Our customers run small lathes and want discs fed from a bin without a fence round the cell.
We need a six-axis collaborative robot arm with a vacuum gripper, complete with its mounting: about 4,000 sets a year.

1. Payload is 5 kg at the tool face, gripper included. Reach is 850 mm from the base axis to the tool face. Every joint reaches 180°/s.
2. The discs are flat, sometimes oily, up to 3 kg, 100 to 200 mm across and 20 mm thick. At the chuck the free gap along the spindle is 160 mm, and the disc's centre goes 80 mm into it.
3. It returns to a taught point within 0.05 mm.
4. It works beside people, to ISO 10218-1 and ISO/TS 15066. Nothing along the arm may snag. It must feel pushes at the tool of up to 50 N from any direction.
5. If power fails it stops and holds its load in any pose. It knows its position when power returns.
6. The base and tool axes turn a full turn each way.
7. The bench has four M8 fixings at (105, 80), (-105, -80), (-85, 75) and (85, -75) mm from the base axis. The footprint is at most 260 mm square. The arm must also fit our stands: four M8 on a 132 mm circle at 45°, 135°, 225° and 315°, with 8 mm pins on that circle at 0° and 90°.
8. The tool face is ISO 9409-1-50-4-M6.
9. Our control box gives 48 V DC, 8 A steady and 12 A for short peaks, and a serial link, through one 12 mm cable.
10. Coolant mist: IP54, 0 to 50 °C.
11. It weighs under 26 kg with mounting and gripper.
12. Faulty electronics can be changed with the arm on the bench.
13. It sells in the middle of the market.
14. The maker machines, assembles and tests. Usual suppliers offer castings, forgings, pressings, sheet work, extrusions, mouldings, printed parts, circuit boards and drive components.

**Design reasoning**

## What 5 kg at full stretch asks of the joints

The disc must enter the chuck beside the gripper, so the cup sits 184 mm beyond the tool face and 130 mm to one side. From wrist 1's axis its face is at most √(230² + 284²) = 365 mm away. With the whole payload there:

- Wrist 1 holds 49 N × 0.365 m = 17.9 Nm, plus about 1.8 Nm for the wrist's own weight.
- The shoulder holds 49 N × 1.18 m = 58 Nm, plus about 60 Nm for the arm's weight (estimate): 118 Nm.

The links are 425 and 392.2 mm. With the fifth axis hanging down and the tool pointing sideways, the tool face still stands √(817² + 233²) = 850 mm out.

## Six hollow joints in two sizes

| Choice | Option | Result |
|---|---|---|
| Gear | **Strain wave, 101:1** | no tooth play, hollow |
| | Planetary, 3 arcmin of play | 0.7 mm loose at 850 mm; fails 0.05 mm |
| Sizes | **Three large, three small** | shoulder holds 118 Nm |
| | Six large | each wrist joint is about 2.4 kg heavier, adding some 60 Nm at the shoulder |
| Elbow | **Forearm beside the upper arm** | folds back beside it with 50 mm between the tubes, until the wrist nears the base joint |
| | Both in one plane | the tubes meet when folding |
| Lines | **Through the joints** | nothing to snag |
| | Outside, in a hose | needs loops for a full turn each way |

| | Large | Small |
|---|---|---|
| Motor | 1.65 Nm | 0.3 Nm |
| At the output (× 101 × 0.72) | 120 Nm | 21.8 Nm |
| Rating, steady / peak | 120 / 150 Nm | 20 / 28 Nm |
| Worst static load | 118 Nm | 19.7 Nm |

At 180°/s the motors turn at 3,030 rpm. A crossed roller bearing in each joint takes the tilting load.

The upper tube is Ø86 with a 3.5 mm wall. Stiffness sets its size: 5 kg at 850 mm bends it enough to lower the tool by about 0.1 mm. A Ø60 tube with the same wall would give three times that.

## Knowing where the arm is

A ring on the motor repeats 101 times in one turn of the joint, so alone it can't give the position after a power cut. A second, absolute ring therefore sits on the output's cable tube. One step of its 20 bits is 5 µm at 850 mm. It can't tell one full turn from the next, and the control box promises only supply and link. So each drive board keeps writing its joint's turn and angle to a ferroelectric memory, which outlasts the power. The stored angle shows whether the joint slid past the ring's zero while it stopped, as long as it slid less than half a turn. Every board hears the others on the link and keeps a copy of their values too, so a new board gets its joint's turn and angle from a neighbour. Two opposed heads read both rings. Each reports to its own processor, and the second processor can cut the supply to the gate drivers and brake.

## Stopping when the power goes

A spring-applied disc brake needs a coil that pulls off the full spring force. Instead, a small solenoid only holds back a 5 mm pin. Without current the pin drops between the points of a six-point star on the motor shaft. The star is gripped between dry linings, so it slips instead of breaking something.

- Large: 2 faces × 0.4 × 160 N × 16 mm = 2.05 Nm, or 207 Nm at the joint.
- Small: 45 N on a smaller lining gives 42 Nm.

The points are 60° apart, so a joint at rest sags by up to 0.6° before the pin catches. A large star hits hard, so its solenoid stands on an 11 mm cast wall.

## Seams that close from outside

Axial screws would need open pockets in the arm's skin for heads and driver. The five large seams instead have V lips, drawn together by two clamp halves and two M5 screws. Of eighteen teeth, one is wider and only sets the angle, so seventeen share 207 Nm at 44 mm radius: about 280 N each.

The clamp is 10.6 mm wide and the wrist seams have only 7 mm. They use a spigot, eight radial M3 screws and a pin. Flat rubber rings cover these seams. At turning seams the rubber presses a PTFE ring against the housing.

## Feeling a push at the tool

The tool flange hangs on three 5 × 7 mm spokes inside the sensor body. One newton along the axis strains a spoke by ⅓ N × 5.2 mm ÷ 41 mm³ ÷ 72 GPa, about 0.6 millionths. That is small, so each spoke carries two full bridges and a thermistor, with the amplifier 5 mm away.

## Reaching into the chuck

A square bar and a stem carry the cup. Beyond the gripper's face this limb is 120 mm deep along the spindle, or 140 mm with a disc. The cup's centre is 91 mm beyond that face. At 80% vacuum the cup pulls 0.08 MPa × 3,850 mm² = 308 N. With the handbook friction of 0.1 on oily metal, a smooth cup holds 31 N sideways against a disc's 29 N; the trade asks for twice the weight, 58 N. The cup is therefore a ribbed one for oily sheet: twelve ribs press on the disc, and the oil escapes between them. It needs a friction of 58 ÷ 308 = 0.19, still to be measured on moving discs.

## Wires that twist with the joints

Power and a twisted bus pair run from board to board. At each joint they lie slack between two holds, so the twist stays out of the crimps. A 3 A fuse guards the wrist's thinner wires and a 1 A fuse the tool's. The base cable is clamped in the foot.

## Pieces and how they are made

| Pieces | Material | Process and what it asks |
|---|---|---|
| Housings, elbow piece | A356 | gravity die cast round a sand core, since the rooms inside can't be drawn; seats machined |
| Foot, tubes | 6061-T6 | turned from extruded tube |
| Clamp halves, output flanges, sensor body | 7075-T6 | turned, then milled or drilled |
| Gear plates, cable tubes, tool flange | 6061-T6 | turned |
| Adapter plate; encoder carriers | 6061-T6 | milled; laser cut and milled |
| Motor shafts | 42CrMo4 | turned, hardened, seats ground in one holding |
| Locking rings, hubs, spring cups, cup stem | 11SMnPb30 | turned |
| Brake stars, shims | stainless 301 | blanked from hard strip |
| Lids | PC-ABS | injection moulded, 2.2 mm wall; 12,000 a year of each size carry the moulds |
| Flat rings; gaskets; wear rings | NBR; foam; PTFE | compression moulded; die cut; turned |
| Cup bar; bracket | 6061-T6 | sawn; laser cut |
| Boards | FR4 | etched and placed |

Gears, bearings, motors, solenoids, linings, springs, encoders, gauges, changer, gripper and cup are bought.

## Building and opening it

Each joint is built alone: stator, shaft, gear plate and gear from the output side, then the brake from the lid side. The output follows, then read heads and board. While the brake is pressed on, the shaft stands on an anvil, which spares the bearings. The arm is then built upward from the foot, with wires threaded at each seam. For service, three or four screws free a lid, and the board lies directly beneath.

The bench fixings lie well outside the Ø149 foot, so a 230 mm plate joins the two. The foot keeps the stand's bolt circle and pins.

## Check against the brief

| Need | Verdict |
|---|---|
| 5 kg, 850 mm | reach met; at the tool face 49 N × 0.96 m + 60 = 107 of 120 Nm, enough only if the motors keep their rating in closed housings at 50 °C, which has to be worked out; with all 5 kg at the cup the estimates reach 118 of 120 and 19.7 of 20 Nm, to be tested |
| 180°/s | not shown: it takes 3,030 rpm, and the motors' speed under load at 48 V has to be had from their maker; limits below |
| Discs and chuck gap | gap met: 140 of 160 mm deep, 91 mm in for the 80 asked; grip on oily discs not met: 31 N of the 58 N asked at the handbook friction, and whether the ribbed cup reaches 0.19 is to be tested; if not, the bar needs a rest under the disc's rim |
| 0.05 mm | to be tested |
| Work beside people; feel 50 N | not shown: contact forces and speeds to ISO/TS 15066 and safety functions to ISO 10218-1 have to be worked out, then tested with the sensor; the 50 mm between the folded tubes can trap a hand, so the elbow's fold must be limited |
| Nothing to snag | met along the arm; a short tool cable and hoses lie at the gripper, where the cable stands about 20 mm off the flange and still needs a cover |
| Stop and hold without power | holding met after up to 0.6° of sag: 207 against 118 Nm, 42 against 19.7 Nm; linings worn to a friction of 0.25 give 129 and 26 Nm, and since 118 Nm is partly an estimate, the worn large brake's hold is to be tested; not yet met for stopping from full speed, nor for the cup's grip on a disc without power; both need the changes at the end, then tests |
| Position after power-up | partly met: the output ring gives the angle within a turn, and the board's memory gives the turn if the joint slid less than half a turn; the shoulder's 40° on good linings is within that, the 320° on worn ones isn't until the speed is capped |
| Full turns | met at base and tool axis, short of poses where the arm meets itself; wire life to be tested |
| Bench, stand, tool face | met: 230 of 260 mm square, foot on the 132 mm circle, tool screws on 50 mm |
| Supply | met: the controller shares 384 W steady, 570 W at peaks, among the joints |
| IP54, 0 to 50 °C | to be tested |
| Under 26 kg | met: 22.9 kg |
| Electronics changed on the bench | met; the tool's board comes out with the force sensor |
| Middle price | not shown: to be costed at 4,000 sets a year |

Weak spots still open:

- The large gear has its full life at 87 Nm. Long work at full stretch and full load shortens it; its hours have to be worked out from the buyer's cycle.
- At full stretch only 32 Nm is left to accelerate about 12 kg m², so full speed takes over a second.
- One large joint at 120 Nm and full speed draws 377 ÷ 0.72 = 520 W before motor losses, more than the 384 W steady supply, so the heaviest lifts run slower than 180°/s. The buyer must be asked whether that will do or the supply can grow.
- The sensor's O-ring carries a little force past the spokes. Its share has to be measured, and a softer ring fitted if it hides a push.

## A long stop and a slipping disc

The model that follows has neither of these changes yet. Both hold up its release, and so does the test of the cup's sideways hold on moving discs.

- If power fails while the load is falling at full speed and full stretch, the brake has 207 − 118 = 89 Nm to spare and needs about 40° to stop it; linings at 0.25 leave 11 Nm and need eight times as far. The second processors must cap the speed by pose and load, at values still to be worked out for worn linings and for contact with people; this costs cycle time.
- The pump stops with the power, so the cup's line needs a non-return valve, a small vacuum tank and, as the gripper can then no longer let air in to drop the disc, a release valve at the cup's side that stays shut without power. The tank's size, the places of all three and the release valve's wires have to be worked out. How long they hold an oily disc has to be tested.

design.py (build123d, millimetres) builds the pieces and their assembly, and ends with product, the parts list, where each made piece names the folder of its shop programs. Its other words: bodies: what moves as one, the first standing still; joins: how the copies of a body hold; joints: a tree, each at 0 in the pose drawn; stops: copies that meet at the end of a range; couples: gears, screws, belts and cables; springs: their two ends; order: each copy with the way it comes from, and how far; show: about six seconds of the product at work; stands: false if it is held, hung or bolted down; mounted: what a wall, door or bench holds; yearly: how many are made in a year; spec: the ratings, loads, sizes and flows of such a product; drives: what moves each axis; tools: tool points with their payload; harnesses: wires and cables with their ends, holds and runs, cut to length; tolerances: datums, sizes and fits that matter, by piece. Part 1 of 4:

FILE: design.py
"""Six-axis collaborative arm, 5 kg and 850 mm, on its adapter plate, with a vacuum gripper and one offset suction cup."""

import functools
import math
from types import SimpleNamespace

from build123d import *


# ---- Links and pose
SHOULDER_HEIGHT, UPPER_ARM, FOREARM = 162.5, 425, 392.2
UPPER_OFFSET, FOREARM_OFFSET, WRIST_OFFSET = 137.8, 7, 133.3  # sideways from axis 1
WRIST_2_LENGTH, WRIST_3_LENGTH = 99.7, 99.6
AXES = ("base", "shoulder", "elbow", "wrist 1", "wrist 2", "wrist 3")
POSE = (72, -75, -130, -155, -90, -90)  # the controller's angles
TRAVEL, SPEED = 360, 180  # each way; the controller stops short of poses in which the arm would meet itself or the table
RATIO = 101  # 200 and 202 teeth, with the circular spline as the output

# ---- Fits and threads
PRESS, SLIP, LEAD_IN = 0.015, 0.02, 0.5  # on the radius
EDGE_BREAK = 0.3  # on turned edges that a hand meets
REAM_RUN_OUT, BEARING_PRESS, RING_STRETCH, RING_BITE = 0.6, 0.005, 0.4, 0.3
PILOT_PLAY, SEAL_TRACK = 0.01, 0.03  # under size, on the radius: what is pressed on passes over a seal's track without touching it
PITCH = {2: 0.4, 2.5: 0.45, 3: 0.5, 4: 0.7, 5: 0.8, 6: 1, 8: 1.25}
CLEAR = {2: 2.2, 2.5: 2.7, 3: 3.4, 4: 4.5, 5: 5.3, 6: 6.6, 8: 8.5}
CAP_HEAD = {2.5: (4.5, 2), 3: (5.5, 2.5), 4: (7, 3), 5: (8.5, 4), 6: (10, 5), 8: (13, 6)}  # ISO 4762: head, key
SUNK_HEAD = {2: (3.8, 4.4, 1.7), 3: (5.5, 6.1, 2.5), 4: (8.4, 9.4, 3.5)}  # ISO 14581: head, countersink, Torx recess
COVERED = 0.3  # a countersunk head lies this much deeper where another face covers it

# ---- Joint modules. Origin where joint axis and port axis cross; +z toward the lid, +x toward the port; _r is a radius.
LONG_POST, MIDDLE_POST, SHORT_POST = 14, 10, 6  # standoffs under the lid screws
LARGE = SimpleNamespace(
    # N m at the output. Rated: the motor's 1.65 x 101 x 0.72; the gear bears a mean of 140 and repeated peaks of 204, and has its full life at 87
    name="Large", rated=120, peak=150,
    r=58, mouth=-63.5, taper=0.017, wall=3.4, port=62.3, port_web=8, band=12, blend_flat=16, blend_low=4.5, blend_high=2.5,
    seam=35.5, seam_slope=24, lid_top=65, lid_slope=6.5, lid_r=57.7, lid_round=16, lid_round_port=5.5,
    post_r=51, posts=(45, 135, 225, 315), lid_posts=(LONG_POST, SHORT_POST, SHORT_POST, LONG_POST),
    # Size 25 gear, motor, brake and encoders
    gear_r=55, gear_screw=4, gear_screws=12, outer_circle_r=51, inner_circle_r=38, outer_screw=30, inner_screw=25, inner_seat=-63.5,
    flange_floor=-63.5, tube_end=-68, ring=(-57, -47), ring_r=42.5, mesh_r=32, brim=3, o_rings=(68, 95), cord=0.8,
    race=(-45, -28.5), race_step=(43.5, -43), roller_r=43, roller=4,
    bulkhead=(-21.5, -14.5), stator_r=40, gap_r=23.5, stack=(-16, 8), end_turn=4.5, can_wall=4,
    bearing=(25, 37, 7), inner_ring_r=14.4, rear=13.5, nose_seal=(24, 32, 4), plate_seal=(25, 32, 4), rotor_seat_r=14, shaft_bore=20.5,
    tube_r=9.3, tube_bore=15, tube_bearing=(17, 23, 4), star_r=36, star_t=1.9, shim_r=19, pin_r=34.5, solenoid_at=90, solenoid_seat=30, leads_at=337.5,
    post_top=37, carrier_r=42, carrier_at=22.5, carrier_open=(), readers_at=315,
    motor_track=(17, 21), output_track=(10.5, 14.5), board_r=54.5, wire_hole=13, hub_press=0.025, tube_press=0.03)
SMALL = SimpleNamespace(
    name="Small", rated=20, peak=28,
    r=38, mouth=-50, taper=0.01, wall=3, port=42.7, port_web=3, band=7, blend_flat=12, blend_low=9, blend_high=2.5,
    seam=25, seam_slope=23, lid_top=56.5, lid_slope=1, lid_r=37, lid_round=7, lid_round_port=7,
    post_r=31, posts=(60, 180, 300), lid_posts=(MIDDLE_POST,) * 3,
    # Size 17 gear, motor, brake and encoders
    gear_r=36, gear_screw=3, gear_screws=8, outer_circle_r=33, inner_circle_r=27, outer_screw=25, inner_screw=14, inner_seat=-47.3,
    flange_floor=-50.3, tube_end=-50.3, ring=(-45, -38.5), ring_r=30, mesh_r=21.6, brim=2.5, o_rings=(47, 60), cord=0.6,
    race=(-35, -22.5), race_step=(29.5, -31.5), roller_r=27.5, roller=2.5,
    bulkhead=(-17, -10.5), stator_r=25, gap_r=15, stack=(-12, 4), end_turn=3.5, can_wall=3,
    bearing=(17, 26, 5), inner_ring_r=9.95, rear=8.5, nose_seal=(16, 22, 3), plate_seal=(17, 23, 3), rotor_seat_r=9.5, shaft_bore=13.5,
    tube_r=6.5, tube_bore=10, tube_bearing=(12, 18, 4), star_r=25.5, star_t=1.21, shim_r=14, pin_r=24, solenoid_at=120, solenoid_seat=22, leads_at=240,
    post_top=29, carrier_r=31, carrier_at=30, carrier_open=(60, 155), readers_at=0,
    motor_track=(13, 17), output_track=(7.2, 11.2), board_r=34.8, wire_hole=10, hub_press=0.02, tube_press=0.02)
SIZES = (LARGE, LARGE, LARGE, SMALL, SMALL, SMALL)
LONG_PORT = WRIST_OFFSET - FOREARM_OFFSET + SMALL.mouth - SMALL.band  # wrist 2
LID_WALL, LID_BEAD, LID_BEAD_HIGH, LID_FLOOR, LID_WELL = 2.2, 1.6, 3, 2, 6.4
LID_NOTCH, LID_PANEL = 2.5, (24, 11, 30, 0.7)  # the wells open outward from this height; the raised panel of a wrist lid: width, from, to, height
LID_GAP, GASKET, GASKET_GAP, GASKET_EDGES = 0.6, 3, 2, (-0.1, -2.9)  # closed-cell EPDM foam, squeezed by a third in a rebate under the bead
WEB_FILLET, GEAR_TAP, FLANGE_SINK = 4, 8.5, 6
# Brake stack, standoffs and boards
WASHER_GAP, REAR_SHOULDER, SPLINE_SPIGOT = 1.5, 1.5, (1.6, 2)
LOCK_RING, SHIM, FRICTION, BRAKE_SPRING, SHAFT_FLAT, SHIM_PLAY, HUB_STEP = 2, 0.76, 0.8, 3, 0.6, 0.1, 0.75
RETAINER, RETAINER_GROOVE, RETAINER_LAND, RETAINER_GAP = (1.5, 0.5), (0.3, 0.6), 0.9, 15  # spiral retaining rings: wall and thickness; depth and width of the groove; shaft beyond it; degrees left open
SPRING_CUP_T, SPRING_CUP_GAP, SPRING_CUP_WELL = 0.8, 0.5, 2
CAM_DOG, CAM_FLAT = 3, 0.05  # the wave generator's hub reaches this far over two flats of the shaft, which stand this much above its seat
STAR_POINTS, STAR_TIP, STAR_PLAY, STAR_ROOM = 6, 3, 0.3, 1.8
SOLENOID_D, SOLENOID_HIGH, SOLENOID_EAR, SOLENOID_FOOT, SOLENOID_NOSE, PIN_D, PLUNGER_D, PIN_STROKE = 11, 18, (4.5, 11), 2.5, 2.9, 5, 6.4, 3
SOLENOID_WALL, NOSE_ROOM = 11, (10, 3.5)  # the wall under a large joint's solenoid, and the room milled in it for the nose
POST_D, POST_TAP, BOARD_POST, BOARD_T = 7.2, 7, 6, 1.6
READER, AIR_GAP, MOTOR_RING, OUTPUT_RING = (15.5, 10, 1.6), 0.5, 2.5, 2
READER_OUT, READER_TAIL, READER_SCREW_Y, READER_LEADS, READER_SLOT = 3, 2.5, 2.4, -10, (9.4, 3.6)  # its screws lie READER_OUT outside the motor's ring
CARRIER_T, CARRIER_LAND, CARRIER_GAP, CARRIER_W, CARRIER_PITCH, CARRIER_SLOT = 2.5, 3.5, 0.8, 6.2, 6, 4
PEDESTAL, PEDESTAL_R, PEDESTAL_AT, HEAT_PAD, HEAT_GAP = (7, 26), 41.5, 270, 2, 1.6  # takes the large board's heat to the casting
GROMMET_LIP, GROMMET_SQUEEZE, TRUNK_BORE, WRIST_BORE, TOOL_BORE, BUS_BORE, PAIR_WEB = 1, 0.05, 5.4, 3.1, 1.5, 1.5, 1
CLIP, CLIP_HIGH, CLIP_WALL, CLIP_AT, HOLD_PITCH = (10, 10, 1.2), 4, 1.2, 35, 100
TOOL_CLIP_R, TOOL_CLIP_AT = 20, 0
WEAR_T, WEAR_PLAY, HUB_PLAY, TUBE_BOSS_R = 0.8, 0.1, 0.4, 19
for s in (LARGE, SMALL):
    s.wear_face = s.mouth + WEAR_T
    s.rear_top = s.rear + s.bearing[2]
    s.star = s.rear_top + LOCK_RING + SHIM + FRICTION
    s.spring = s.star + s.star_t + FRICTION + SHIM
    s.retainer = s.spring + SPRING_CUP_GAP + SPRING_CUP_T
    s.hub, s.hub_seat_r = s.retainer + RETAINER[1] + RETAINER_LAND, s.bearing[0] / 2 - HUB_STEP
    s.board = s.post_top + BOARD_POST
    s.track = s.post_top + CARRIER_LAND - AIR_GAP
    s.tube_shoulder = s.track - OUTPUT_RING - s.tube_bearing[2]
    s.shaft_end = s.tube_shoulder - 0.5
    s.cam = (s.ring[0] + 0.8, s.ring[1] + 6)
    s.cam_face = s.cam[0] + RETAINER_LAND + RETAINER_GROOVE[1]
    s.plate = s.race[1] + s.brim
    s.can_r = s.stator_r + s.can_wall
    s.rim_r = s.r + s.taper * (s.seam - s.mouth)

# ---- Clamp seams of the large joints
LIP_R, NECK_R, LIP_T, FLANK, TAKE_UP = 46.2, 43.8, 2.5, 30, 0.6  # a clamp can close by TAKE_UP before it bottoms, which draws the lips 0.7 together
FLANK_FILLET, NECK_FILLET = 1.1, 1.4
LIP_ROOT = LIP_T + (LIP_R - NECK_R) * math.tan(math.radians(FLANK))
NECK = LARGE.band / 2
TEETH, TOOTH_BORE_R, TOOTH_HALF, TOOTH_HIGH, POCKET_ROOT_R, POCKET_PLAY = 18, 41.7, 3, 1.2, 2, 0.02
KEY_TOOTH, KEY_POCKET = 1.5, 2  # wider a side. The key tooth only clocks the seam: its flanks stand 0.25 clear, so that the like teeth alone seat
PORT_BORE_R, FACE_RELIEF = 37, 0.2  # only the flanks bear: the pocketed face stands back
CLAMP_R, CLAMP_W, CLAMP_GAP, CLAMP_SCREW_X, CLAMP_SEAT, CLAMP_SINK, CLAMP_TAP, CLAMP_SLOT = 57, 10.6, 1.6, 50.7, 10.5, 8.8, 11, 6.35

# ---- Screwed seams: a spigot in a sleeve, radial screws and one clocking pin
WRIST_SEAM = SimpleNamespace(r=38, band=SMALL.band, sleeve_r=36.8, spigot_r=34, bore_r=28.5, spigot=6.5, screw=3, length=8, screws=8)
FOREARM_SEAM = SimpleNamespace(r=50, band=11, sleeve_r=48.8, spigot_r=45, bore_r=38.5, spigot=10.5, screw=4, length=10, screws=8)
CLOCK_PIN = (3, 8)

# ---- Foot and plate
PLATE, PLATE_T, PLATE_CHAMFER = 230, 20, 0.5
PLATE_HOLES, PLATE_BOLTS = ([(x * k, y * k) for x, y in half for k in (-1, 1)] for half in (((30, 100), (-30, 100), (105, 100), (-105, 100), (-105, 60)), ((105, 80), (-85, 75))))
PLATE_HOLE, PLATE_SINK, SPARE_CIRCLE_R = 8.5, (14, 8.5), 85
FOOT_R, FOOT_SKIRT, FOOT_LAND, FOOT_CIRCLE_R, FOOT_SEAT, FOOT_SINK, FOOT_ROOM_R = 74.5, 20, 3, 66, 14.5, 13.5, 53
FOOT_FACE = SHOULDER_HEIGHT + LARGE.mouth - NECK
FOOT_BOLTS, FOOT_PINS, FOOT_PIN, PIN_SEAT, PIN_SLOT = (45, 135, 225, 315), (90, 0), (8, 16), (8.03, 9), 10
SCALLOP_FLOOR, SCALLOP_ROOT, SCALLOP_R, SCALLOP_FLARE = 23, 59, 7.5, 50
CABLE_D, CABLE_HIGH, BUSH_D, BUSH_DEEP, BUSH_SQUEEZE, EARTH_AT, RING_LUG = 12, 13, 16, 7, 0.2, (0, 46, 72), 0.8
SADDLE_R, SADDLE, SADDLE_SCREW_Y, SADDLE_BITE, SADDLE_POCKET = 58, (8, 31, 1.2), 11.5, 0.5, (65, 36, 5)  # the base cable's clamp, in a pocket under the wall

# ---- Tubes and elbow
UPPER_R, UPPER_BORE_R, FOREARM_R, FOREARM_BORE_R, FLARE_LAND, UPPER_FLARE, FOREARM_FLARE, FLARE_BLEND = 43, 39.5, 37.5, 33.5, 3, 15, 13, 8
UPPER_TUBE = UPPER_ARM - 2 * (LARGE.port + NECK)
ELBOW_NECK, ELBOW_WALL = 58.5, 4
ELBOW_FACE = UPPER_OFFSET - FOREARM_OFFSET + LARGE.mouth - NECK
FOREARM_TUBE = FOREARM - ELBOW_NECK - FOREARM_SEAM.band - SMALL.port

# ---- Tool flange, in the frame of wrist 3. Tool face: ISO 9409-1-50-4-M6
TOOL_FACE, TOOL_R, SENSOR_BRIM = -WRIST_3_LENGTH, 37.5, 1.5
TOOL_RIM = SMALL.mouth - SMALL.band - SENSOR_BRIM - 0.5  # the flat ring bears on the sensor's brim, and the rim stands clear of both
ISO_SPIGOT, ISO_RECESS, ISO_CIRCLE_R, ISO_SCREWS, ISO_TAP, ISO_PIN = (63, 6.5), (31.5, 6.2), 25, (45, 135, 225, 315), 8, (6, 6.2)
ISO_SINK, SOCKET_Z, SOCKET_FLAT, SOCKET_FLAT_W, SOCKET_SHANK = 7.5, -73, 36.3, 11, 4.7
# Force sensor
CUP_FLOOR, CUP_BORE_R, CUP_SEAL_R, CUP_STEP = -85, 31.5, 36, -64.5
SPOKES, SPOKE_Z, SPOKE_W, SENSOR_HUB_R, SENSOR_WINDOW_R, SENSOR_CORNER_R = (0, 120, 240), (-84, -77), 5, 15, 21.5, 1.7
LEAF_AT, LEAF_T, LEAF_LENGTH, LEAF_SLOT = 23.5, 1.2, 15.5, 2.5  # each spoke ends in a leaf, which gives along the spoke
GAUGE_AT, GAUGE_LENGTH, GAUGE_T, GAUGE_TAB = 16.4, 5, 0.2, 0.8
HUB_SCREWS, HUB_CIRCLE_R, HUB_TAP = range(30, 360, 60), 9.9, 6.2
SENSOR_SPIGOT, SENSOR_PIN_R, SENSOR_PIN_IN = (12, 2), 12, 2.7  # they centre and clock the tool flange
SENSOR_GROOVE, SENSOR_GROOVE_R, SENSOR_SEAL, LEAD_HOLE = (-62.5, -60.5), 34.8, (69.5, 1.5), 5
TOOL_BOARD_R, TOOL_BOARD_HOLE, TOOL_BOARD_SCREWS, TOOL_BOARD_CIRCLE_R, TOOL_BOARD_POST = 28.1, 9.5, (60, 180, 300), 25, 5
TOOL_BOARD_Z = SPOKE_Z[1] + TOOL_BOARD_POST

# ---- Gripper, in the tool's frame: +z out of the tool face, +y up
CHANGER_R, CHANGER, CHANGER_SEAT = 35.5, (13, 21), 5.6
BUTTON, BUTTON_Z, BUTTON_PROUD, BUTTON_GAP = (7, 13), 8, 0.8, 0.4
GRIPPER_Z, GRIPPER_W, GRIPPER_CORNER = (37, 87, 93), (102, 88), 14
COVER_WELL, COVER_WELL_AT = (7, 3), (8, 47)
BRACKET, BRACKET_CORNER, BRACKET_Y, BRACKET_SCREWS = (60, 28, 6.35), 4, -44.5, ((-22, -36), (22, -36))
BAR, BAR_LENGTH, BAR_Y, BAR_SCREWS, BAR_TAP, STEM_AT = 19.05, 98, -40.5, (-5.4, 5.4), 12, 85
STEM_D, STEM_LENGTH, STEM_THREAD, STEM_BORE, STEM_NOSE, STEM_FLATS = 12, 60, 10, 5, 8, (10, 6, 16)
FITTING_THREAD = 6
CUP_R, CUP_HUB_R, HOSE_Y, HOSE_PORT_X, Y_FITTING_Z, Y_LENGTH = 39, 16, -18, 14, 126, 22
CUP_RIBS, CUP_RIB, CUP_RIB_R, CUP_RIB_Z = 12, (18, 2.5, 5), 19, 12  # each rib's length, width and height; its middle and its root, which lies in the cup's rubber
HOSE_D, HOSE_BORE, HOSE_GRIP, CUP_HOSE = 4, 2.5, 7, 40

PORT = Location(Plane((0, 0, 0), x_dir=(0, 0, 1), z_dir=(1, 0, 0)))  # turns +z onto +x
FLIP = Rot(180, 0, 0)
UP = (Align.CENTER, Align.CENTER, Align.MIN)
DOWN = (Align.CENTER, Align.CENTER, Align.MAX)


# ---- Sketches and features that several pieces share
def tan(degrees):
    return math.tan(math.radians(degrees))


def polar(r, degrees, z=0):
    return r * math.cos(math.radians(degrees)), r * math.sin(math.radians(degrees)), z


def spaced(count):
    return [(k + 0.5) * 360 / count for k in range(count)]


def outline(points, plane=Plane.XZ):
    """A closed sketch through the points; a third number rounds that corner."""
    with BuildSketch(plane) as sketch:
        with BuildLine():
            Polyline([p[:2] for p in points], close=True)
        make_face()
        for p in (p for p in points if len(p) > 2):
            fillet(sketch.vertices().sort_by_distance((*p[:2], 0))[0], p[2])
    return sketch.sketch


def band(r0, r1, z0, z1):
    return [(r0, z0), (r1, z0), (r1, z1), (r0, z1)]


def turned(points):
    with BuildPart() as part:
        revolve(outline(points), Axis.Z)
    return part.part


def drill(places, d, depth):
    with Locations(*places):
        Cylinder(d / 2, depth, align=DOWN, mode=Mode.SUBTRACT)


def tap_drill_depth(d, depth):
    return depth + 2 * PITCH[d]


def tap(places, d, depth):
    """Blind threads, with the tap drill's run-out and point."""
    core, deep = (d - PITCH[d]) / 2, tap_drill_depth(d, depth)
    hole = turned([(0, 0), (d / 2, 0), (d / 2, -depth), (core, -depth), (core, -deep), (0, -deep - core * tan(20))])
    with Locations(*places):
        add(hole, mode=Mode.SUBTRACT)


def ream(places, d, depth):
    """Blind pin holes, with the drill's run-out and point."""
    core, deep = d / 2 - 0.1, depth + REAM_RUN_OUT
    hole = turned([(0, 0), (d / 2, 0), (d / 2, -depth), (core, -depth), (core, -deep), (0, -deep - core * tan(20))])
    with Locations(*places):
        add(hole, mode=Mode.SUBTRACT)


def countersink(places, d, depth):
    r, sink = CLEAR[d] / 2, SUNK_HEAD[d][1] / 2
    hole = turned([(0, 1), (sink, 1), (sink, 0), (r, r - sink), (r, -depth), (0, -depth)])
    with Locations(*places):
        add(hole, mode=Mode.SUBTRACT)


def radial(r, degrees, z):
    return Pos(polar(r, degrees, z)) * Rot(0, 0, degrees) * PORT


def seam_screws(seam, at):
    """at: the spigot's shoulder, +z along the spigot."""
    return [at * radial(seam.sleeve_r, a, seam.band / 2) for a in spaced(seam.screws)]


def seam_pin(seam, at):
    return at * radial(seam.sleeve_r - 0.2, 0, seam.band / 2)


def spigot_holes(seam, at):
    through = seam.sleeve_r - seam.bore_r + 1
    drill(seam_screws(seam, at), seam.screw, through)
    drill([seam_pin(seam, at)], CLOCK_PIN[0], through)


def sleeve_holes(seam, at):
    countersink(seam_screws(seam, at), seam.screw, seam.sleeve_r - seam.spigot_r + 1)
    with Locations(at * Pos(seam.sleeve_r - 2, 0, 0)):
        Box(6, CLOCK_PIN[0] + 0.2, seam.band / 2 + 1.8, align=UP, mode=Mode.SUBTRACT)


def lip(face, way):
    """A clamp lip from its face to the root of the shoulder behind it."""
    return [(LIP_R, face), (LIP_R, face + way * LIP_T), (NECK_R, face + way * LIP_ROOT, FLANK_FILLET), (NECK_R, face + way * NECK, NECK_FILLET)]


def lip_stub(face):
    """A solid lip, rooted in the shoulder under it."""
    return [(0, face - NECK - 1), (0, face), *lip(face, -1), (LIP_R, face - NECK), (LIP_R, face - NECK - 1)]


def tooth_places(key):
    """Each tooth's or pocket's angle, and how much wider it is a side: the first one clocks the seam."""
    return [(k * 360 / TEETH, key * (k == 0)) for k in range(TEETH)]


@functools.cache
def teeth():
    with BuildPart() as part:
        for angle, more in tooth_places(KEY_TOOTH):
            root, tip = TOOTH_HALF + more, TOOTH_HALF + more - TOOTH_HIGH / tan(FLANK)
            extrude(outline([(-root, 0), (-tip, -TOOTH_HIGH), (tip, -TOOTH_HIGH), (root, 0)], Plane(polar(PORT_BORE_R, angle), polar(1, angle + 90), polar(1, angle))), 12, polar(1, angle))
        revolve(outline(band(TOOTH_BORE_R, LIP_R, -2, 1)), Axis.Z, mode=Mode.INTERSECT)
    return part.part


@functools.cache
def pockets():
    half = TOOTH_HALF + POCKET_PLAY
    sharp = half * tan(FLANK)
    deep = sharp - POCKET_ROOT_R * (1 / math.cos(math.radians(FLANK)) - 1)
    with BuildPart() as part:
        for angle, more in tooth_places(KEY_POCKET):
            floor = half + more - deep / tan(FLANK)
            root = [(-floor, -deep, POCKET_ROOT_R), (floor, -deep, POCKET_ROOT_R)] if more else [(0, -sharp, POCKET_ROOT_R)]
            mouth = half + more + 0.5 / tan(FLANK)
            extrude(outline([(-mouth, 0.5), *root, (mouth, 0.5)], Plane(polar(PORT_BORE_R - 1, angle), polar(1, angle + 90), polar(1, angle))), 12, polar(1, angle))
        revolve(outline(band(PORT_BORE_R - 0.5, LIP_R + 1, -FACE_RELIEF, 0.4)), Axis.Z)
    return part.part


# ---- Housings
def sloped(z, degrees):
    """The plane through z on the axis that rises toward the port."""
    return Plane(Pos(0, 0, z) * Rot(0, -degrees, 0))


def tee(s, port):
    """Barrel and port as one skin. Quarter ellipses sweep from the port's circle round both corners into the barrel."""
    top = s.lid_top + 5
    barrel = lambda z: s.r + s.taper * (z - s.mouth)
    wide = lambda x, z: barrel(z) - (barrel(0) - s.r) * x / port

    def patch(rows, side):
        points = [[(cx, side * wide(cx, cz), cz), (ax, side * wide(cx, cz), az), (ax, 0, az)] for (cx, cz), (ax, az) in rows]
        return Face.make_bezier_surface(points, [[1, math.sqrt(0.5), 1]] * len(rows))

    faces = []
    for side in (1, -1):
        spines = []
        for way, blend, end in ((1, s.blend_high, top), (-1, s.blend_low, s.wear_face)):
            corner, land = (barrel(way * s.r), way * s.r), way * (s.r + blend)
            spine = [(port, way * 0.5), (port / 3, way * 0.5), (0, way * 0.5), (0, way * s.blend_flat)]
            crest = [(port, way * s.r), ((port + corner[0]) / 2, corner[1]), (corner[0], (corner[1] + land) / 2), (barrel(land), land)]
            faces += [patch(list(zip(spine, crest)), side), patch([(spine[-1], crest[-1]), ((0, end), (barrel(end), end))], side)]
            spines.append([(x, side * wide(x, z), z) for x, z in spine])
        faces.append(Face(Wire([*(Edge.make_bezier(*p) for p in spines), *(Edge.make_line(spines[0][k], spines[1][k]) for k in (0, -1))])))
        faces.append(patch([((0, z), (-barrel(z), z)) for z in (s.wear_face, top)], side))
    edges = ShapeList(e for f in faces for e in f.edges())
    for plane in (Plane.XY.offset(s.wear_face), Plane.XY.offset(top), Plane.YZ.offset(port)):
        faces.append(Face(Wire([e for e in edges if all(plane.contains(e @ t) for t in (0, 0.5, 1))])))
    return Solid(Shell(faces)).fix()


def solenoid_place(s):
    return Rot(0, 0, s.solenoid_at) * Pos(s.pin_r, 0, s.solenoid_seat)


def solenoid_ears(s):
    return [solenoid_place(s) * Pos(SOLENOID_EAR[0], side * SOLENOID_EAR[1], 0) for side in (-1, 1)]


def board_posts(s):
    return [Pos(polar(s.post_r, a, s.post_top)) * Rot(0, 0, a + 30) for a in s.posts]


def carrier_posts(s):
    return [Rot(0, 0, s.carrier_at + a) * Pos(s.carrier_r, 0, s.post_top) for a in (0, 180)]


def carrier_pins(s, z=0):
    return [post * Pos(0, CARRIER_PITCH / 2, z) for post in carrier_posts(s)]


def carrier_screws(s, z=0):
    return [post * Pos(0, -CARRIER_PITCH / 2, z) for post in carrier_posts(s)]


PEDESTAL_TOP = Rot(0, 0, PEDESTAL_AT) * Pos(PEDESTAL_R, 0, LARGE.board - HEAT_GAP)


def frame_top(s):
    return PEDESTAL_TOP.position.Z if s is LARGE else s.post_top


def port_profile(s, port):
    """The machined end of the port, about the port's axis."""
    if s is LARGE:
        return [(PORT_BORE_R, port), (PORT_BORE_R, port + NECK), *lip(port + NECK, -1)]
    w, end = WRIST_SEAM, port + WRIST_SEAM.spigot
    return [(w.bore_r, port), (w.bore_r, end), (w.spigot_r - LEAD_IN, end), (w.spigot_r - SLIP, end - LEAD_IN), (w.spigot_r - SLIP, port)]


def port_core_r(s, stock):
    """The large port's bore stays as cast: its thick web runs into the gear's barrel."""
    return PORT_BORE_R if s is LARGE else WRIST_SEAM.bore_r - stock


def housing_bore(s):
    """Seats of gear, stator and rear bearing, from the mouth inward. The rear bearing's shoulder takes the wave generator's thrust."""
    seat = s.bearing[1] / 2
    return [(s.gear_r + LEAD_IN, s.wear_face), (s.gear_r, s.wear_face + LEAD_IN), (s.gear_r, s.bulkhead[0]), (s.stator_r + LEAD_IN, s.bulkhead[0]), (s.stator_r, s.bulkhead[0] + LEAD_IN),
            (s.stator_r, s.stack[1]), (s.stator_r - 1, s.stack[1]), (s.stator_r - 1, s.rear), (seat + LEAD_IN, s.rear), (seat, s.rear + LEAD_IN), (seat, s.rear_top),
            (seat - 2, s.rear_top), (seat - 2, s.rear_top + REAR_SHOULDER)]


def housing_outside(s, port, stock=0):
    bore, reach = port_profile(s, port)[1]
    stub = lip_stub(reach) if s is LARGE else [(0, port), (0, reach), *port_profile(s, port)[2:]]
    with BuildPart() as part:
        add(tee(s, port))
        split(bisect_by=sloped(s.seam + stock, s.seam_slope), keep=Keep.BOTTOM)
        if stock:
            extrude(part.faces().sort_by(Axis.Z)[0], 3 * stock)
        with Locations(PORT):
            add(turned(band(0, max(p[0] for p in port_profile(s, port)) + stock, port, reach + 3 * stock) if stock else stub))
    return part.part


def housing_room(s, port, stock=0):
    """What the sand core leaves open: the room round the motor can, the port and the bores"""
    inner = lambda z: s.r + s.taper * (z - s.mouth) - s.wall
    bore, reach, web, shell_r = port_core_r(s, stock), port_profile(s, port)[1][1], port - s.port_web, s.r - s.wall - 1
    deck, roof, top = s.bulkhead[1], s.rear + s.can_wall, s.lid_top + 5
    hub_r, hub_top = s.bearing[1] / 2 + 3.5, housing_bore(s)[-1][1] + stock
    with BuildPart() as frame:
        revolve(outline([(0, s.mouth - 5), (s.r + 0.3, s.mouth - 5), (s.r + 0.3, deck, 3), (s.can_r, deck, 2), (s.can_r, roof, 2), (hub_r, roof, 2), (hub_r, hub_top), (0, hub_top)]), Axis.Z)
        for post in board_posts(s) + solenoid_ears(s):
            x, y, z = post.position
            angle, r = math.degrees(math.atan2(y, x)), math.hypot(x, y)
            with Locations(Pos(x, y, deck - 1) * Rot(0, 0, angle + 180)):
                Cylinder(POST_D / 2, z + stock - deck + 1, align=UP)
            with Locations(Pos(x, y, deck - 1) * Rot(0, 0, angle)):
                if r > s.can_r:  # a low rib ties the post to the can, and a tall one to the wall
                    Box(r - s.can_r + 2, 5, roof - deck - 2, align=(Align.MAX, Align.CENTER, Align.MIN))
                if r + POST_D > inner(0):
                    Box(s.r - 1 - r, 5, min(z - 4, s.seam + x * s.r / r * tan(s.seam_slope) - 3) - deck, align=(Align.MIN, Align.CENTER, Align.MIN))
        for post in carrier_posts(s):
            with BuildSketch(post * Pos(0, 0, stock)):
                SlotCenterToCenter(CARRIER_PITCH, POST_D, rotation=90)
            extrude(amount=deck - 1 - s.post_top - stock)
            with Locations(post * Pos(0, 0, deck - 1 - s.post_top)):
                if s.carrier_r > s.can_r:
                    Box(s.carrier_r - s.can_r + 3, CARRIER_PITCH + 5, roof - deck - 2, align=(Align.MAX, Align.CENTER, Align.MIN))
                if s.carrier_r > s.can_r and post.position.X < 0:  # the port leaves no wall at the other post
                    Box(s.r - 1 - s.carrier_r, CARRIER_PITCH + 5, s.seam - s.r * tan(s.seam_slope) - 2 - deck, align=(Align.MIN, Align.CENTER, Align.MIN))
        if s is LARGE:
            with Locations(PEDESTAL_TOP * Pos(0, 0, stock)):
                Box(*PEDESTAL, frame_top(s) + stock - roof + 3, align=DOWN)
            with BuildSketch(solenoid_place(s) * Pos(SOLENOID_EAR[0], 0, stock)):  # a wall joins the solenoid's posts, and takes the star's blow on the pin
                SlotCenterToCenter(2 * SOLENOID_EAR[1], SOLENOID_WALL, rotation=90)
            extrude(amount=deck - 1 - s.solenoid_seat - stock)
    with BuildPart() as room:
        revolve(outline([(0, deck), (inner(deck), deck), (inner(top), top), (0, top)]), Axis.Z)
        with Locations(PORT):
            add(turned([(0, 0), (shell_r, 0), (shell_r, web, *[WEB_FILLET] * (s is LARGE)), (bore, web), (bore, reach + 5), (0, reach + 5)]))
        add(frame.part, mode=Mode.SUBTRACT)
        seats = housing_bore(s)
        seats = [(r - stock, z - stock) for r, z in (seats[2], (seats[4][0] - 1, seats[2][1]), seats[7], (seats[-1][0], s.rear))] if stock else seats
        revolve(outline([(0, s.mouth - 5), (seats[0][0], s.mouth - 5), *seats, (seats[-1][0], top), (0, top)]), Axis.Z)
        with Locations(Rot(0, 0, s.leads_at) * Pos(s.can_r - 2, 0, s.stack[1] + 0.5)):  # window for the motor's leads
            Box(9, 11, roof - s.stack[1] + 1, align=UP)
    return room.part


def gear_circle(s, r, z):
    return [Pos(polar(r, a, z)) * FLIP for a in spaced(s.gear_screws)]


def outer_gear_screws(s, z):
    return [Rot(0, 0, 180 / s.gear_screws * (s is LARGE)) * p for p in gear_circle(s, s.outer_circle_r, z)]


def housing(s, port):
    with BuildPart() as part:
        add(housing_outside(s, port))
        Cylinder(s.post_r + POST_D / 2 + 0.3, frame_top(s) + 1, align=UP)  # can and posts stand above the seam
        add(housing_room(s, port), mode=Mode.SUBTRACT)
        tap(outer_gear_screws(s, s.bulkhead[0]), s.gear_screw, GEAR_TAP)
        with Locations((0, 0, housing_bore(s)[-1][1])):  # milled room for the brake star
            Cylinder(s.star_r + STAR_ROOM, frame_top(s), align=UP, mode=Mode.SUBTRACT)
        tap(board_posts(s) + solenoid_ears(s) + carrier_screws(s), 3, POST_TAP)
        ream(carrier_pins(s), CLOCK_PIN[0], CLOCK_PIN[1] - CARRIER_T)
        if s is LARGE:
            drill([solenoid_place(s)], *NOSE_ROOM)
            with Locations(PORT * Pos(0, 0, port + NECK)):
                add(pockets(), mode=Mode.SUBTRACT)
        else:
            spigot_holes(WRIST_SEAM, PORT * Pos(0, 0, port))
    return part.part


def make_large_housing():
    return housing(LARGE, LARGE.port)


def make_small_housing():
    return housing(SMALL, SMALL.port)


def make_long_housing():
    return housing(SMALL, LONG_PORT)


# ---- Lids
def lid_section(r, z, degrees):
    """A sloping section that is a circle as seen along the axis."""
    with BuildSketch(sloped(z, degrees)) as sketch:
        Ellipse(r / math.cos(math.radians(degrees)), r)
    return sketch.sketch


def lid_seam(s, gap=LID_GAP):
    return s.seam + gap / math.cos(math.radians(s.seam_slope))


def lid_body(s, wall=0):
    """The lid's outside, or with a wall the room in it. The large lid's edge is rounder on the tall side than at the port."""
    def shoulder(degrees):
        far, near = ((size - wall) * (1 - math.sin(math.radians(degrees))) + wall for size in (s.lid_round, s.lid_round_port))
        slope = math.degrees(math.atan(tan(s.lid_slope) + (far - near) / (2 * s.lid_r)))
        return lid_section(s.lid_r - s.lid_round + (s.lid_round - wall) * math.cos(math.radians(degrees)), s.lid_top - (far + near) / 2, slope)

    rebate = lid_seam(s, GASKET_GAP) - lid_seam(s)
    skirt = [(0.55, -1), (0.45, rebate), (0.3 - wall, rebate + 0.05)] if wall else [(LID_BEAD, 0), (LID_BEAD - 0.2, LID_BEAD_HIGH), (0.3, LID_BEAD_HIGH + 0.9)]
    with BuildPart() as part:
        loft([*(lid_section(s.rim_r + out, lid_seam(s) + z, s.seam_slope) for out, z in skirt), shoulder(6)], ruled=True)
        loft([shoulder(a) for a in range(6, 87, 16)])
    return part.part


def lid_seats(s):
    return [Pos(polar(s.post_r, a, s.board + BOARD_T + high + LID_FLOOR)) * Rot(0, 0, a) for a, high in zip(s.posts, s.lid_posts)]


def lid_panel(s):
    """The raised panel on the tall side; it grows out of the bead."""
    width, z0, z1, high = LID_PANEL
    with BuildPart() as part:
        revolve(outline([(s.rim_r - 2, z0), (s.rim_r + 0.4 + high, z0), (s.rim_r - 0.6 + high, z1), (s.rim_r - 2, z1)]), Axis.Z)
        extrude(outline([(-width / 2, z0), (width / 2, z0), (width / 2 - 0.5, z1), (0.5 - width / 2, z1)], Plane.YZ.offset(-s.r / 2)), s.r, (-1, 0, 0), mode=Mode.INTERSECT)
    return part.part


def lid_well():
    """A screw's well, which opens toward the lid's edge above the head."""
    with BuildPart() as part:
        for z, r in ((LID_NOTCH, LID_WELL / 2 + 0.2), (20, LID_WELL / 2 + 0.7)):
            with BuildSketch(Plane.XY.offset(z)):
                SlotCenterPoint((6, 0), (0, 0), 2 * r)
        loft()
        Cone(LID_WELL / 2, LID_WELL / 2 + 0.07, LID_NOTCH, align=UP)
    return part.part


def lid_outside(s):
    with BuildPart() as part:
        add(lid_body(s))
        if s is SMALL:
            add(lid_panel(s))
        with Locations(*lid_seats(s)):
            add(lid_well(), mode=Mode.SUBTRACT)
        drill(lid_seats(s), CLEAR[3], LID_FLOOR)
    return part.part


def lid_room(s):
    with BuildPart() as boss:
        for z, r in ((-LID_FLOOR, LID_WELL / 2 + 1.5), (18, LID_WELL / 2 + 2.1)):
            with BuildSketch(Plane.XY.offset(z)):
                SlotCenterPoint((6, 0), (0, 0), 2 * r)
        loft()
    with BuildPart() as part:
        add(lid_body(s, LID_WALL))
        with Locations(*lid_seats(s)):
            add(boss.part, mode=Mode.SUBTRACT)
    return part.part


def lid(s):
    with BuildPart() as part:
        add(lid_outside(s))
        add(lid_room(s), mode=Mode.SUBTRACT)
    return part.part


def lid_gasket(s):
    with BuildPart() as part:
        with BuildSketch():
            for r, mode in zip((s.rim_r + out for out in GASKET_EDGES), (Mode.ADD, Mode.SUBTRACT)):
                Ellipse(r / math.cos(math.radians(s.seam_slope)), r, mode=mode)
        extrude(amount=GASKET)
    return part.part


def make_large_lid():
    return lid(LARGE)


def make_small_lid():
    return lid(SMALL)


def make_large_lid_gasket():
    return lid_gasket(LARGE)


def make_small_lid_gasket():
    return lid_gasket(SMALL)


# ---- Foot and plate
def make_adapter_plate():
    with BuildPart() as part:
        Box(PLATE, PLATE, PLATE_T, align=UP)
        chamfer(part.edges().filter_by(Axis.Z), PLATE_CHAMFER)
        drill([(x, y, PLATE_T) for x, y in PLATE_HOLES + PLATE_BOLTS], PLATE_HOLE, PLATE_T)
        drill([(x, y, PLATE_T) for x, y in PLATE_BOLTS], *PLATE_SINK)  # their M8 bolts and slot nuts belong to the table, and are left out
        drill([polar(r, a, PLATE_T) for r in (FOOT_CIRCLE_R, SPARE_CIRCLE_R) for a in FOOT_BOLTS], 8, PLATE_T)
        ream([polar(FOOT_CIRCLE_R, a, PLATE_T) for a in FOOT_PINS], FOOT_PIN[0], FOOT_PIN[1] / 2)
        underside, *_, top = part.faces().sort_by(Axis.Z)
        chamfer([*top.edges(), *underside.outer_wire().edges()], PLATE_CHAMFER)
    return part.part


def foot_profile():
    """Outside from the floor up, and inside from the top down."""
    return ([(FOOT_R - LEAD_IN, 0), (FOOT_R, LEAD_IN), (FOOT_R, FOOT_SKIRT, 20), (LARGE.r, FOOT_FACE - NECK - FOOT_LAND, 16), (LARGE.r, FOOT_FACE - NECK), *lip(FOOT_FACE, -1)[::-1]],
            [(PORT_BORE_R, FOOT_FACE), (PORT_BORE_R, EARTH_AT[2]), (FOOT_ROOM_R, EARTH_AT[2]), (FOOT_ROOM_R, 0)])


def scallop():
    """The cut round a foot bolt on +x: a round root and two flanks that open outward."""
    apex = SCALLOP_ROOT + SCALLOP_R - SCALLOP_R / math.sin(math.radians(SCALLOP_FLARE))
    reach = FOOT_R + 2 - apex
    return [(apex + reach, reach * tan(SCALLOP_FLARE)), (apex, 0, SCALLOP_R), (apex + reach, -reach * tan(SCALLOP_FLARE))]


def saddle_pocket():
    """Open to the room in the foot; its ceiling halves the cable's hole."""
    end, width, corner = SADDLE_POCKET
    return [(10 - FOOT_ROOM_R, width / 2), (-end, width / 2, corner), (-end, -width / 2, corner), (10 - FOOT_ROOM_R, -width / 2)]


CABLE_MOUTH, SADDLE_SEAT = radial(FOOT_R, 180, CABLE_HIGH), Pos(-SADDLE_R, 0, CABLE_HIGH) * FLIP
SADDLE_HOLES = [Pos(0, side * SADDLE_SCREW_Y, 0) for side in (-1, 1)]
EARTH_SEAT = Pos(EARTH_AT) * FLIP
SLOT_PLACE = Pos(polar(FOOT_CIRCLE_R, FOOT_PINS[1])) * Rot(0, 0, 90 + sum(FOOT_PINS) / 2)  # the second pin's seat points at the first


def make_foot():
    with BuildPart() as part:
        revolve(outline(sum(foot_profile(), [])), Axis.Z)
        for a in FOOT_BOLTS:
            extrude(outline(scallop(), Plane(Pos(0, 0, SCALLOP_FLOOR) * Rot(0, 0, a))), FOOT_FACE, (0, 0, 1), mode=Mode.SUBTRACT)
        drill([polar(FOOT_CIRCLE_R, a, FOOT_SEAT) for a in FOOT_BOLTS], CLEAR[8], FOOT_SEAT)
        drill([polar(FOOT_CIRCLE_R, a, SCALLOP_FLOOR) for a in FOOT_BOLTS], FOOT_SINK, SCALLOP_FLOOR - FOOT_SEAT)
        ream([Pos(polar(FOOT_CIRCLE_R, FOOT_PINS[0])) * FLIP], *PIN_SEAT)
        with BuildSketch(SLOT_PLACE):
            SlotOverall(PIN_SLOT, PIN_SEAT[0])
        extrude(amount=PIN_SEAT[1], mode=Mode.SUBTRACT)
        with Locations(CABLE_MOUTH):
            add(turned([(0, 0), (BUSH_D / 2, 0), (BUSH_D / 2, -BUSH_DEEP), (0, -BUSH_DEEP - BUSH_D / 2 * tan(31))]), mode=Mode.SUBTRACT)
        drill([CABLE_MOUTH], CABLE_D, FOOT_R - FOOT_ROOM_R + 2)
        extrude(outline(saddle_pocket(), Plane.XY), CABLE_HIGH, (0, 0, 1), mode=Mode.SUBTRACT)
        tap([SADDLE_SEAT * p for p in SADDLE_HOLES], 4, 8)
        tap([EARTH_SEAT], 4, 8)
        with Locations((0, 0, FOOT_FACE)):
            add(pockets(), mode=Mode.SUBTRACT)
    return part.part


# ---- Tubes and elbow
def upper_tube_profile():
    end = [*lip(0, 1), (LARGE.r, NECK), (LARGE.r, NECK + FLARE_LAND, 2), (UPPER_R, NECK + FLARE_LAND + UPPER_FLARE, FLARE_BLEND)]
    mouth = [(TOOTH_BORE_R, 0), (TOOTH_BORE_R, NECK + 6), (UPPER_BORE_R, NECK + 10)]
    far = lambda points: [(p[0], UPPER_TUBE - p[1], *p[2:]) for p in points]
    return end + far(end)[::-1], far(mouth) + mouth[::-1]


def make_upper_tube():
    with BuildPart() as part:
        revolve(outline(sum(upper_tube_profile(), [])), Axis.Z)
        with Locations(Pos(0, 0, 0), Pos(0, 0, UPPER_TUBE) * FLIP):
            add(teeth())
    return part.part


def forearm_tube_profile():
    f, w, end = FOREARM_SEAM, WRIST_SEAM, FOREARM_TUBE
    return ([(f.spigot_r - LEAD_IN, -f.spigot), (f.spigot_r - SLIP, LEAD_IN - f.spigot), (f.spigot_r - SLIP, 0), (f.r, 0), (f.r, FLARE_LAND, 2),
             (FOREARM_R, FLARE_LAND + FOREARM_FLARE, FLARE_BLEND), (FOREARM_R, end - w.band), (w.sleeve_r, end - w.band), (w.sleeve_r, end)],
            [(w.spigot_r + LEAD_IN, end), (w.spigot_r, end - LEAD_IN), (w.spigot_r, end - w.band - 1), (FOREARM_BORE_R, end - w.band - 2),
             (FOREARM_BORE_R, 10), (f.bore_r, 4), (f.bore_r, -f.spigot)])


FOREARM_SLEEVE = Pos(0, 0, FOREARM_TUBE) * Rot(0, 180, 0)


def make_forearm_tube():
    with BuildPart() as part:
        revolve(outline(sum(forearm_tube_profile(), [])), Axis.Z)
        spigot_holes(FOREARM_SEAM, FLIP)
        sleeve_holes(WRIST_SEAM, FOREARM_SLEEVE)
    return part.part


ELBOW_SLEEVE = PORT * Pos(0, 0, ELBOW_NECK + FOREARM_SEAM.band) * FLIP


def elbow_bend(wall=0):
    """A quarter bend about its own inner corner, which narrows from the joint to the forearm."""
    top, sections = ELBOW_FACE - NECK, []
    for k in range(9):
        cos, sin, _ = polar(1, k * 90 / 8)
        inner, outer = (Vector(ELBOW_NECK - (ELBOW_NECK + side * LARGE.r) * cos, 0, top - (top + side * FOREARM_SEAM.r) * sin) for side in (-1, 1))
        across = (inner - outer).normalized()
        with BuildSketch(Plane((inner + outer) / 2, across, across.cross(Vector(0, 1, 0)))) as section:
            Circle((inner - outer).length / 2 - wall)
        sections.append(section.sketch)
    with BuildPart() as part:
        loft(sections)
    return part.part


def elbow_sleeve_bore():
    f, end = FOREARM_SEAM, ELBOW_NECK + FOREARM_SEAM.band
    return [(f.spigot_r + LEAD_IN, end), (f.spigot_r, end - LEAD_IN), (f.spigot_r, ELBOW_NECK - 1)]


def elbow_outside(stock=0):
    top = ELBOW_FACE - NECK
    with BuildPart() as part:
        add(elbow_bend())
        revolve(outline(band(0, LIP_R + stock, top, ELBOW_FACE + 3 * stock) if stock else lip_stub(ELBOW_FACE)), Axis.Z)
        with Locations(PORT):
            add(turned(band(0, FOREARM_SEAM.sleeve_r + stock, ELBOW_NECK, ELBOW_NECK + FOREARM_SEAM.band + 3 * stock)))
    return part.part


def elbow_room(stock=0):
    under, end = ELBOW_FACE - NECK - ELBOW_WALL, ELBOW_NECK + FOREARM_SEAM.band + 5
    bore = [(FOREARM_SEAM.spigot_r - stock, ELBOW_NECK - 1)] if stock else elbow_sleeve_bore()
    with BuildPart() as part:
        add(elbow_bend(ELBOW_WALL))
        split(bisect_by=Plane.XY.offset(under), keep=Keep.BOTTOM)
        revolve(outline(band(0, PORT_BORE_R - stock, under - 1, ELBOW_FACE + 5)), Axis.Z)
        with Locations(PORT):
            add(turned([(0, end), (bore[0][0], end), *bore, (0, ELBOW_NECK - 1)]))
    return part.part


def make_elbow_piece():
    with BuildPart() as part:
        add(elbow_outside())
        add(elbow_room(), mode=Mode.SUBTRACT)
        with Locations((0, 0, ELBOW_FACE)):
            add(pockets(), mode=Mode.SUBTRACT)
        sleeve_holes(FOREARM_SEAM, ELBOW_SLEEVE)
    return part.part


# ---- Seams
def clamp_groove():
    bore, floor = NECK_R + FLANK_FILLET * (1 - math.sin(math.radians(FLANK))) + TAKE_UP, LIP_R + TAKE_UP
    jaw = lambda r: LIP_T + (LIP_R - r) * tan(FLANK)
    return [(bore, CLAMP_W / 2), (bore, jaw(bore)), (floor, jaw(floor)), (floor, -jaw(floor)), (bore, -jaw(bore)), (bore, -CLAMP_W / 2)]


CLAMP_SCREW = Pos(CLAMP_SCREW_X, CLAMP_SEAT, 0) * Rot(-90, 0, 0)
CLAMP_THREAD = Pos(-CLAMP_SCREW_X, CLAMP_GAP, 0) * Rot(90, 0, 0)


def make_clamp_half():
    with BuildPart() as part:
        revolve(outline([(CLAMP_R, -CLAMP_W / 2), (CLAMP_R, CLAMP_W / 2), *clamp_groove()]), Axis.Z, 180)
        split(bisect_by=Plane.ZX.offset(CLAMP_GAP))
        drill([CLAMP_SCREW], CLEAR[5], CLAMP_SEAT)
        drill([CLAMP_SCREW * FLIP], CLAMP_SINK, 30)
        with BuildSketch(Plane.YZ.offset(CLAMP_SCREW_X + 2)):  # takes off the feather edge where the counterbore runs out
            SlotCenterPoint((CLAMP_R / 2, 0), (CLAMP_SEAT + CLAMP_SLOT / 2 + 0.2, 0), CLAMP_SLOT)
        extrude(amount=CLAMP_R, mode=Mode.SUBTRACT)
        tap([CLAMP_THREAD], 5, CLAMP_TAP)
    return part.part


def flat_ring(bore_r, r, width):
    """A rubber band that seals a seam. It is drawn as moulded: its bore under the size of its seat, its square edges into both shoulders."""
    edge = r - RING_STRETCH / 2
    return turned([(bore_r, -RING_BITE), (edge, -RING_BITE), (edge + 0.3, width / 2, 4 * width), (edge, width + RING_BITE), (bore_r, width + RING_BITE)])


def make_large_flat_ring():
    return flat_ring(CLAMP_R - RING_STRETCH, LARGE.r, LARGE.band)


def make_forearm_flat_ring():
    return flat_ring(FOREARM_SEAM.sleeve_r - RING_STRETCH, FOREARM_SEAM.r, FOREARM_SEAM.band)


def make_small_flat_ring():
    return flat_ring(WRIST_SEAM.sleeve_r - RING_STRETCH, WRIST_SEAM.r, WRIST_SEAM.band)

# ---- Made pieces inside a joint
def output_flange_profile(s):
    """Outside from the seam inward, and inside back again."""
    hub_r, pilot_r, face, floor = s.gear_r - HUB_PLAY, s.ring_r + PILOT_PLAY, s.ring[0], s.flange_floor
    seal_r, seal_floor = s.nose_seal[1] / 2, face - s.nose_seal[2]
    if s is LARGE:
        seam, recess = lip(s.mouth - NECK, 1), [(TUBE_BOSS_R, s.tube_end), (TUBE_BOSS_R, floor), (TOOTH_BORE_R, floor), (TOOTH_BORE_R, s.mouth - NECK)]
    else:
        w, end = WRIST_SEAM, s.mouth - s.band
        seam, recess = [(w.sleeve_r, end), (w.sleeve_r, floor)], [(w.spigot_r, floor), (w.spigot_r, end + LEAD_IN), (w.spigot_r + LEAD_IN, end)]
    return ([*seam, (hub_r, floor), (hub_r, face - LEAD_IN), (hub_r - LEAD_IN, face), (pilot_r + 3, face), (pilot_r + 3, face + 2.5)],
            [(pilot_r + LEAD_IN, face + 2.5), (pilot_r, face + 2.5 - LEAD_IN), (pilot_r, face), (seal_r + LEAD_IN, face), (seal_r, face - LEAD_IN), (seal_r, seal_floor),
             (s.tube_r, seal_floor), (s.tube_r, s.tube_end + 0.3), (s.tube_r + 0.3, s.tube_end), *recess])


def output_flange(s):
    with BuildPart() as part:
        revolve(outline(sum(output_flange_profile(s), [])), Axis.Z)
        drill(gear_circle(s, s.inner_circle_r, s.flange_floor), CLEAR[s.gear_screw], s.ring[0] - s.flange_floor)
        if s is LARGE:
            with Locations((0, 0, s.mouth - NECK)):
                add(teeth())
        else:
            sleeve_holes(WRIST_SEAM, Pos(0, 0, s.mouth - s.band))
            drill(gear_circle(s, s.inner_circle_r, s.flange_floor), FLANGE_SINK, s.inner_seat - s.flange_floor)  # the next link's spigot passes over the heads
    return part.part


def cable_tube_profile(s):
    """Pressed into the output flange up to its collar. The far end runs in a bearing, on whose inner ring the output encoder's ring sits."""
    r, bore, floor, top = s.tube_r, s.tube_bore / 2, s.tube_end, s.track
    seat, neck_r = s.ring[0] - s.nose_seal[2], s.tube_bearing[0] / 2 + BEARING_PRESS
    return ([(r + 1, floor - 1.5), (r + 1, floor), (r + s.tube_press, floor), (r + s.tube_press, seat), (r - 0.1, seat + 0.5), (r - 0.1, s.tube_shoulder),
             (neck_r, s.tube_shoulder), (neck_r, top - 0.4), (neck_r - 0.2, top)],
            [(bore + 0.3, top), (bore, top - 0.5), (bore, floor - 0.5), (bore + 1, floor - 1.5)])


def gear_plate_profile(s):
    """The front bearing floats in it on the wave washer, which holds the shaft against the rear bearing's shoulder."""
    seat, seal_r, top = s.bearing[1] / 2, s.plate_seal[1] / 2, s.bulkhead[0]
    floor, r = top - s.bearing[2] - WASHER_GAP, s.gear_r - PILOT_PLAY
    nose = floor - 1.5 - s.plate_seal[2]
    return ([(seat + 2, nose), (seat + 3, nose + 1), (seat + 3, s.plate), (r, s.plate), (r, top - LEAD_IN), (r - LEAD_IN, top)],
            [(seat + LEAD_IN, top), (seat, top - LEAD_IN), (seat, floor), (seal_r - 0.8, floor), (seal_r - 0.8, floor - 1.5), (seal_r, floor - 1.5), (seal_r, nose + LEAD_IN), (seal_r + LEAD_IN, nose)])


def gear_plate(s):
    with BuildPart() as part:
        revolve(outline(sum(gear_plate_profile(s), [])), Axis.Z)
        drill(outer_gear_screws(s, s.plate), CLEAR[s.gear_screw], s.bulkhead[0] - s.plate)
    return part.part


def motor_shaft_profile(s):
    """From the nose to the rotor's collar: seal track, wave generator, seal track, front bearing and rotor; then rear bearing, brake and encoder hub."""
    cam_r, seat, bore, rotor_r = s.nose_seal[0] / 2, s.bearing[0] / 2, s.shaft_bore / 2, s.rotor_seat_r
    nose, front, collar, top = s.ring[0] - s.nose_seal[2] + 0.8, s.bulkhead[0], s.stack[1] + 1, s.shaft_end
    gear_end = [(cam_r - 0.3, nose), (cam_r - SEAL_TRACK, nose + 0.6), (cam_r - SEAL_TRACK, s.cam[0] - 0.5), (cam_r - PILOT_PLAY, s.cam[0]), (cam_r - PILOT_PLAY, s.cam[1]),
                (seat - SEAL_TRACK, s.cam[1]), (seat - SEAL_TRACK, front - s.bearing[2] - 0.5), (seat + BEARING_PRESS, front - s.bearing[2]), (seat + BEARING_PRESS, front),
                (rotor_r - 0.3, front), (rotor_r - SLIP, front + 0.5), (rotor_r - SLIP, collar)]
    brake_end = [(rotor_r, s.rear), (seat + BEARING_PRESS, s.rear), (seat + BEARING_PRESS, s.hub - 0.4), (seat - 0.15, s.hub), (s.hub_seat_r, s.hub), (s.hub_seat_r, top - 0.4), (s.hub_seat_r - 0.2, top)]
    return gear_end, [(rotor_r + 1, collar), (rotor_r + 1, s.rear - 2), (rotor_r, s.rear - 1)], brake_end, [(bore, top), (bore, nose)]


def shaft_flats(s):
    """The two flats that drive the brake's shims: their distance from the axis, and where they begin."""
    return s.bearing[0] / 2 - SHAFT_FLAT, s.rear_top + LOCK_RING - 0.5


def cam_flats(s):
    """The two flats that drive the wave generator: their distance from the axis, and where they begin and end."""
    return s.nose_seal[0] / 2 + CAM_FLAT, s.cam[1], s.cam[1] + CAM_DOG + 0.5


def shaft_grooves(s):
    """For the retaining rings of wave generator and brake spring: the shaft's radius, and the groove's two sides."""
    top = s.retainer + RETAINER[1]
    return (s.nose_seal[0] / 2, s.cam_face - RETAINER_GROOVE[1], s.cam_face), (s.bearing[0] / 2, top - RETAINER_GROOVE[1], top)


def motor_shaft(s):
    with BuildPart() as part:
        revolve(outline(sum(motor_shaft_profile(s), [])), Axis.Z)
        for r, z0, z1 in shaft_grooves(s):
            revolve(outline(band(r - RETAINER_GROOVE[0], r + 1, z0, z1)), Axis.Z, mode=Mode.SUBTRACT)
        for flat, start, end in (cam_flats(s), (*shaft_flats(s), s.shaft_end)):
            with Locations((0, 0, start)), PolarLocations(flat + 1, 2):
                Box(2, s.bearing[0], end - start, align=UP, mode=Mode.SUBTRACT)
    return part.part


def shim_hole(s):
    with BuildSketch() as sketch:
        Circle((s.bearing[0] + SHIM_PLAY) / 2)
        Rectangle(2 * shaft_flats(s)[0] + SHIM_PLAY, 2 * s.shim_r, mode=Mode.INTERSECT)
    return sketch.sketch


def brake_shim(s):
    with BuildPart() as part:
        Cylinder(s.shim_r, SHIM, align=UP)
        extrude(shim_hole(s), SHIM, (0, 0, 1), mode=Mode.SUBTRACT)
    return part.part


def locking_ring_profile(s):
    bore, r = s.bearing[0] / 2 - PRESS, housing_bore(s)[-1][0] - 0.6
    return [(bore + 1.4, 0), (bore + 1.4, LOCK_RING - 1.5), (r, LOCK_RING - 0.8), (r, LOCK_RING)], [(bore, LOCK_RING), (bore, 0.3), (bore + 0.3, 0)]


def spring_cup_profile(s):
    """It hangs under a retaining ring and sets the brake spring's height, so that the spring's force stays in the shaft."""
    bore, well_r, floor, seat = (s.bearing[0] + SHIM_PLAY) / 2, s.bearing[0] / 2 + SPRING_CUP_WELL, s.spring + SPRING_CUP_GAP, s.spring + BRAKE_SPRING
    return ([(well_r + SPRING_CUP_T, floor), (well_r + SPRING_CUP_T, seat), (s.shim_r, seat), (s.shim_r, seat + SPRING_CUP_T)],
            [(well_r, seat + SPRING_CUP_T), (well_r, s.retainer), (bore, s.retainer), (bore, floor)])


def encoder_hub_profile(s):
    """Pressed home on the shaft's shoulder, it sets the motor ring's air gap; no spring bears on it. It holds the cable tube's bearing,
    and its rim screens the two magnet rings from each other."""
    bore, sleeve_r, seat, (pilot, r) = s.hub_seat_r - s.hub_press, s.bearing[0] / 2 + SPRING_CUP_WELL - SPRING_CUP_GAP, s.tube_bearing[1] / 2, s.motor_track
    under, ring, top = s.spring + BRAKE_SPRING + SPRING_CUP_T + SPRING_CUP_GAP, s.track - MOTOR_RING, s.track - 0.3
    step, floor, screen_r = s.shaft_end + 0.2, s.track - OUTPUT_RING - 0.3, s.output_track[1] + 0.6
    return ([(sleeve_r, s.hub), (sleeve_r, under), (pilot, under), (pilot, ring - 1.5), (r, ring - 1.5), (r, ring), (pilot - SLIP, ring), (pilot - SLIP, top)],
            [(screen_r, top), (screen_r, floor), (seat + 0.3, floor), (seat, floor - 0.3), (seat, step), (bore, step), (bore, s.hub + 0.3), (bore + 0.2, s.hub)])


def star_outline(s):
    points, step = [], 360 / STAR_POINTS
    for k in range(STAR_POINTS):
        half = math.degrees(STAR_TIP / 2 / s.star_r)
        points += [(*polar(s.star_r, k * step - half)[:2], 1), (*polar(s.star_r, k * step + half)[:2], 1), (*polar(s.shim_r + 1, (k + 0.5) * step)[:2], 3)]
    return points


def brake_star(s):
    with BuildPart() as part:
        extrude(outline(star_outline(s), Plane.XY), s.star_t, (0, 0, 1))
        drill([(0, 0, s.star_t)], s.bearing[0] + STAR_PLAY, s.star_t)
    return part.part
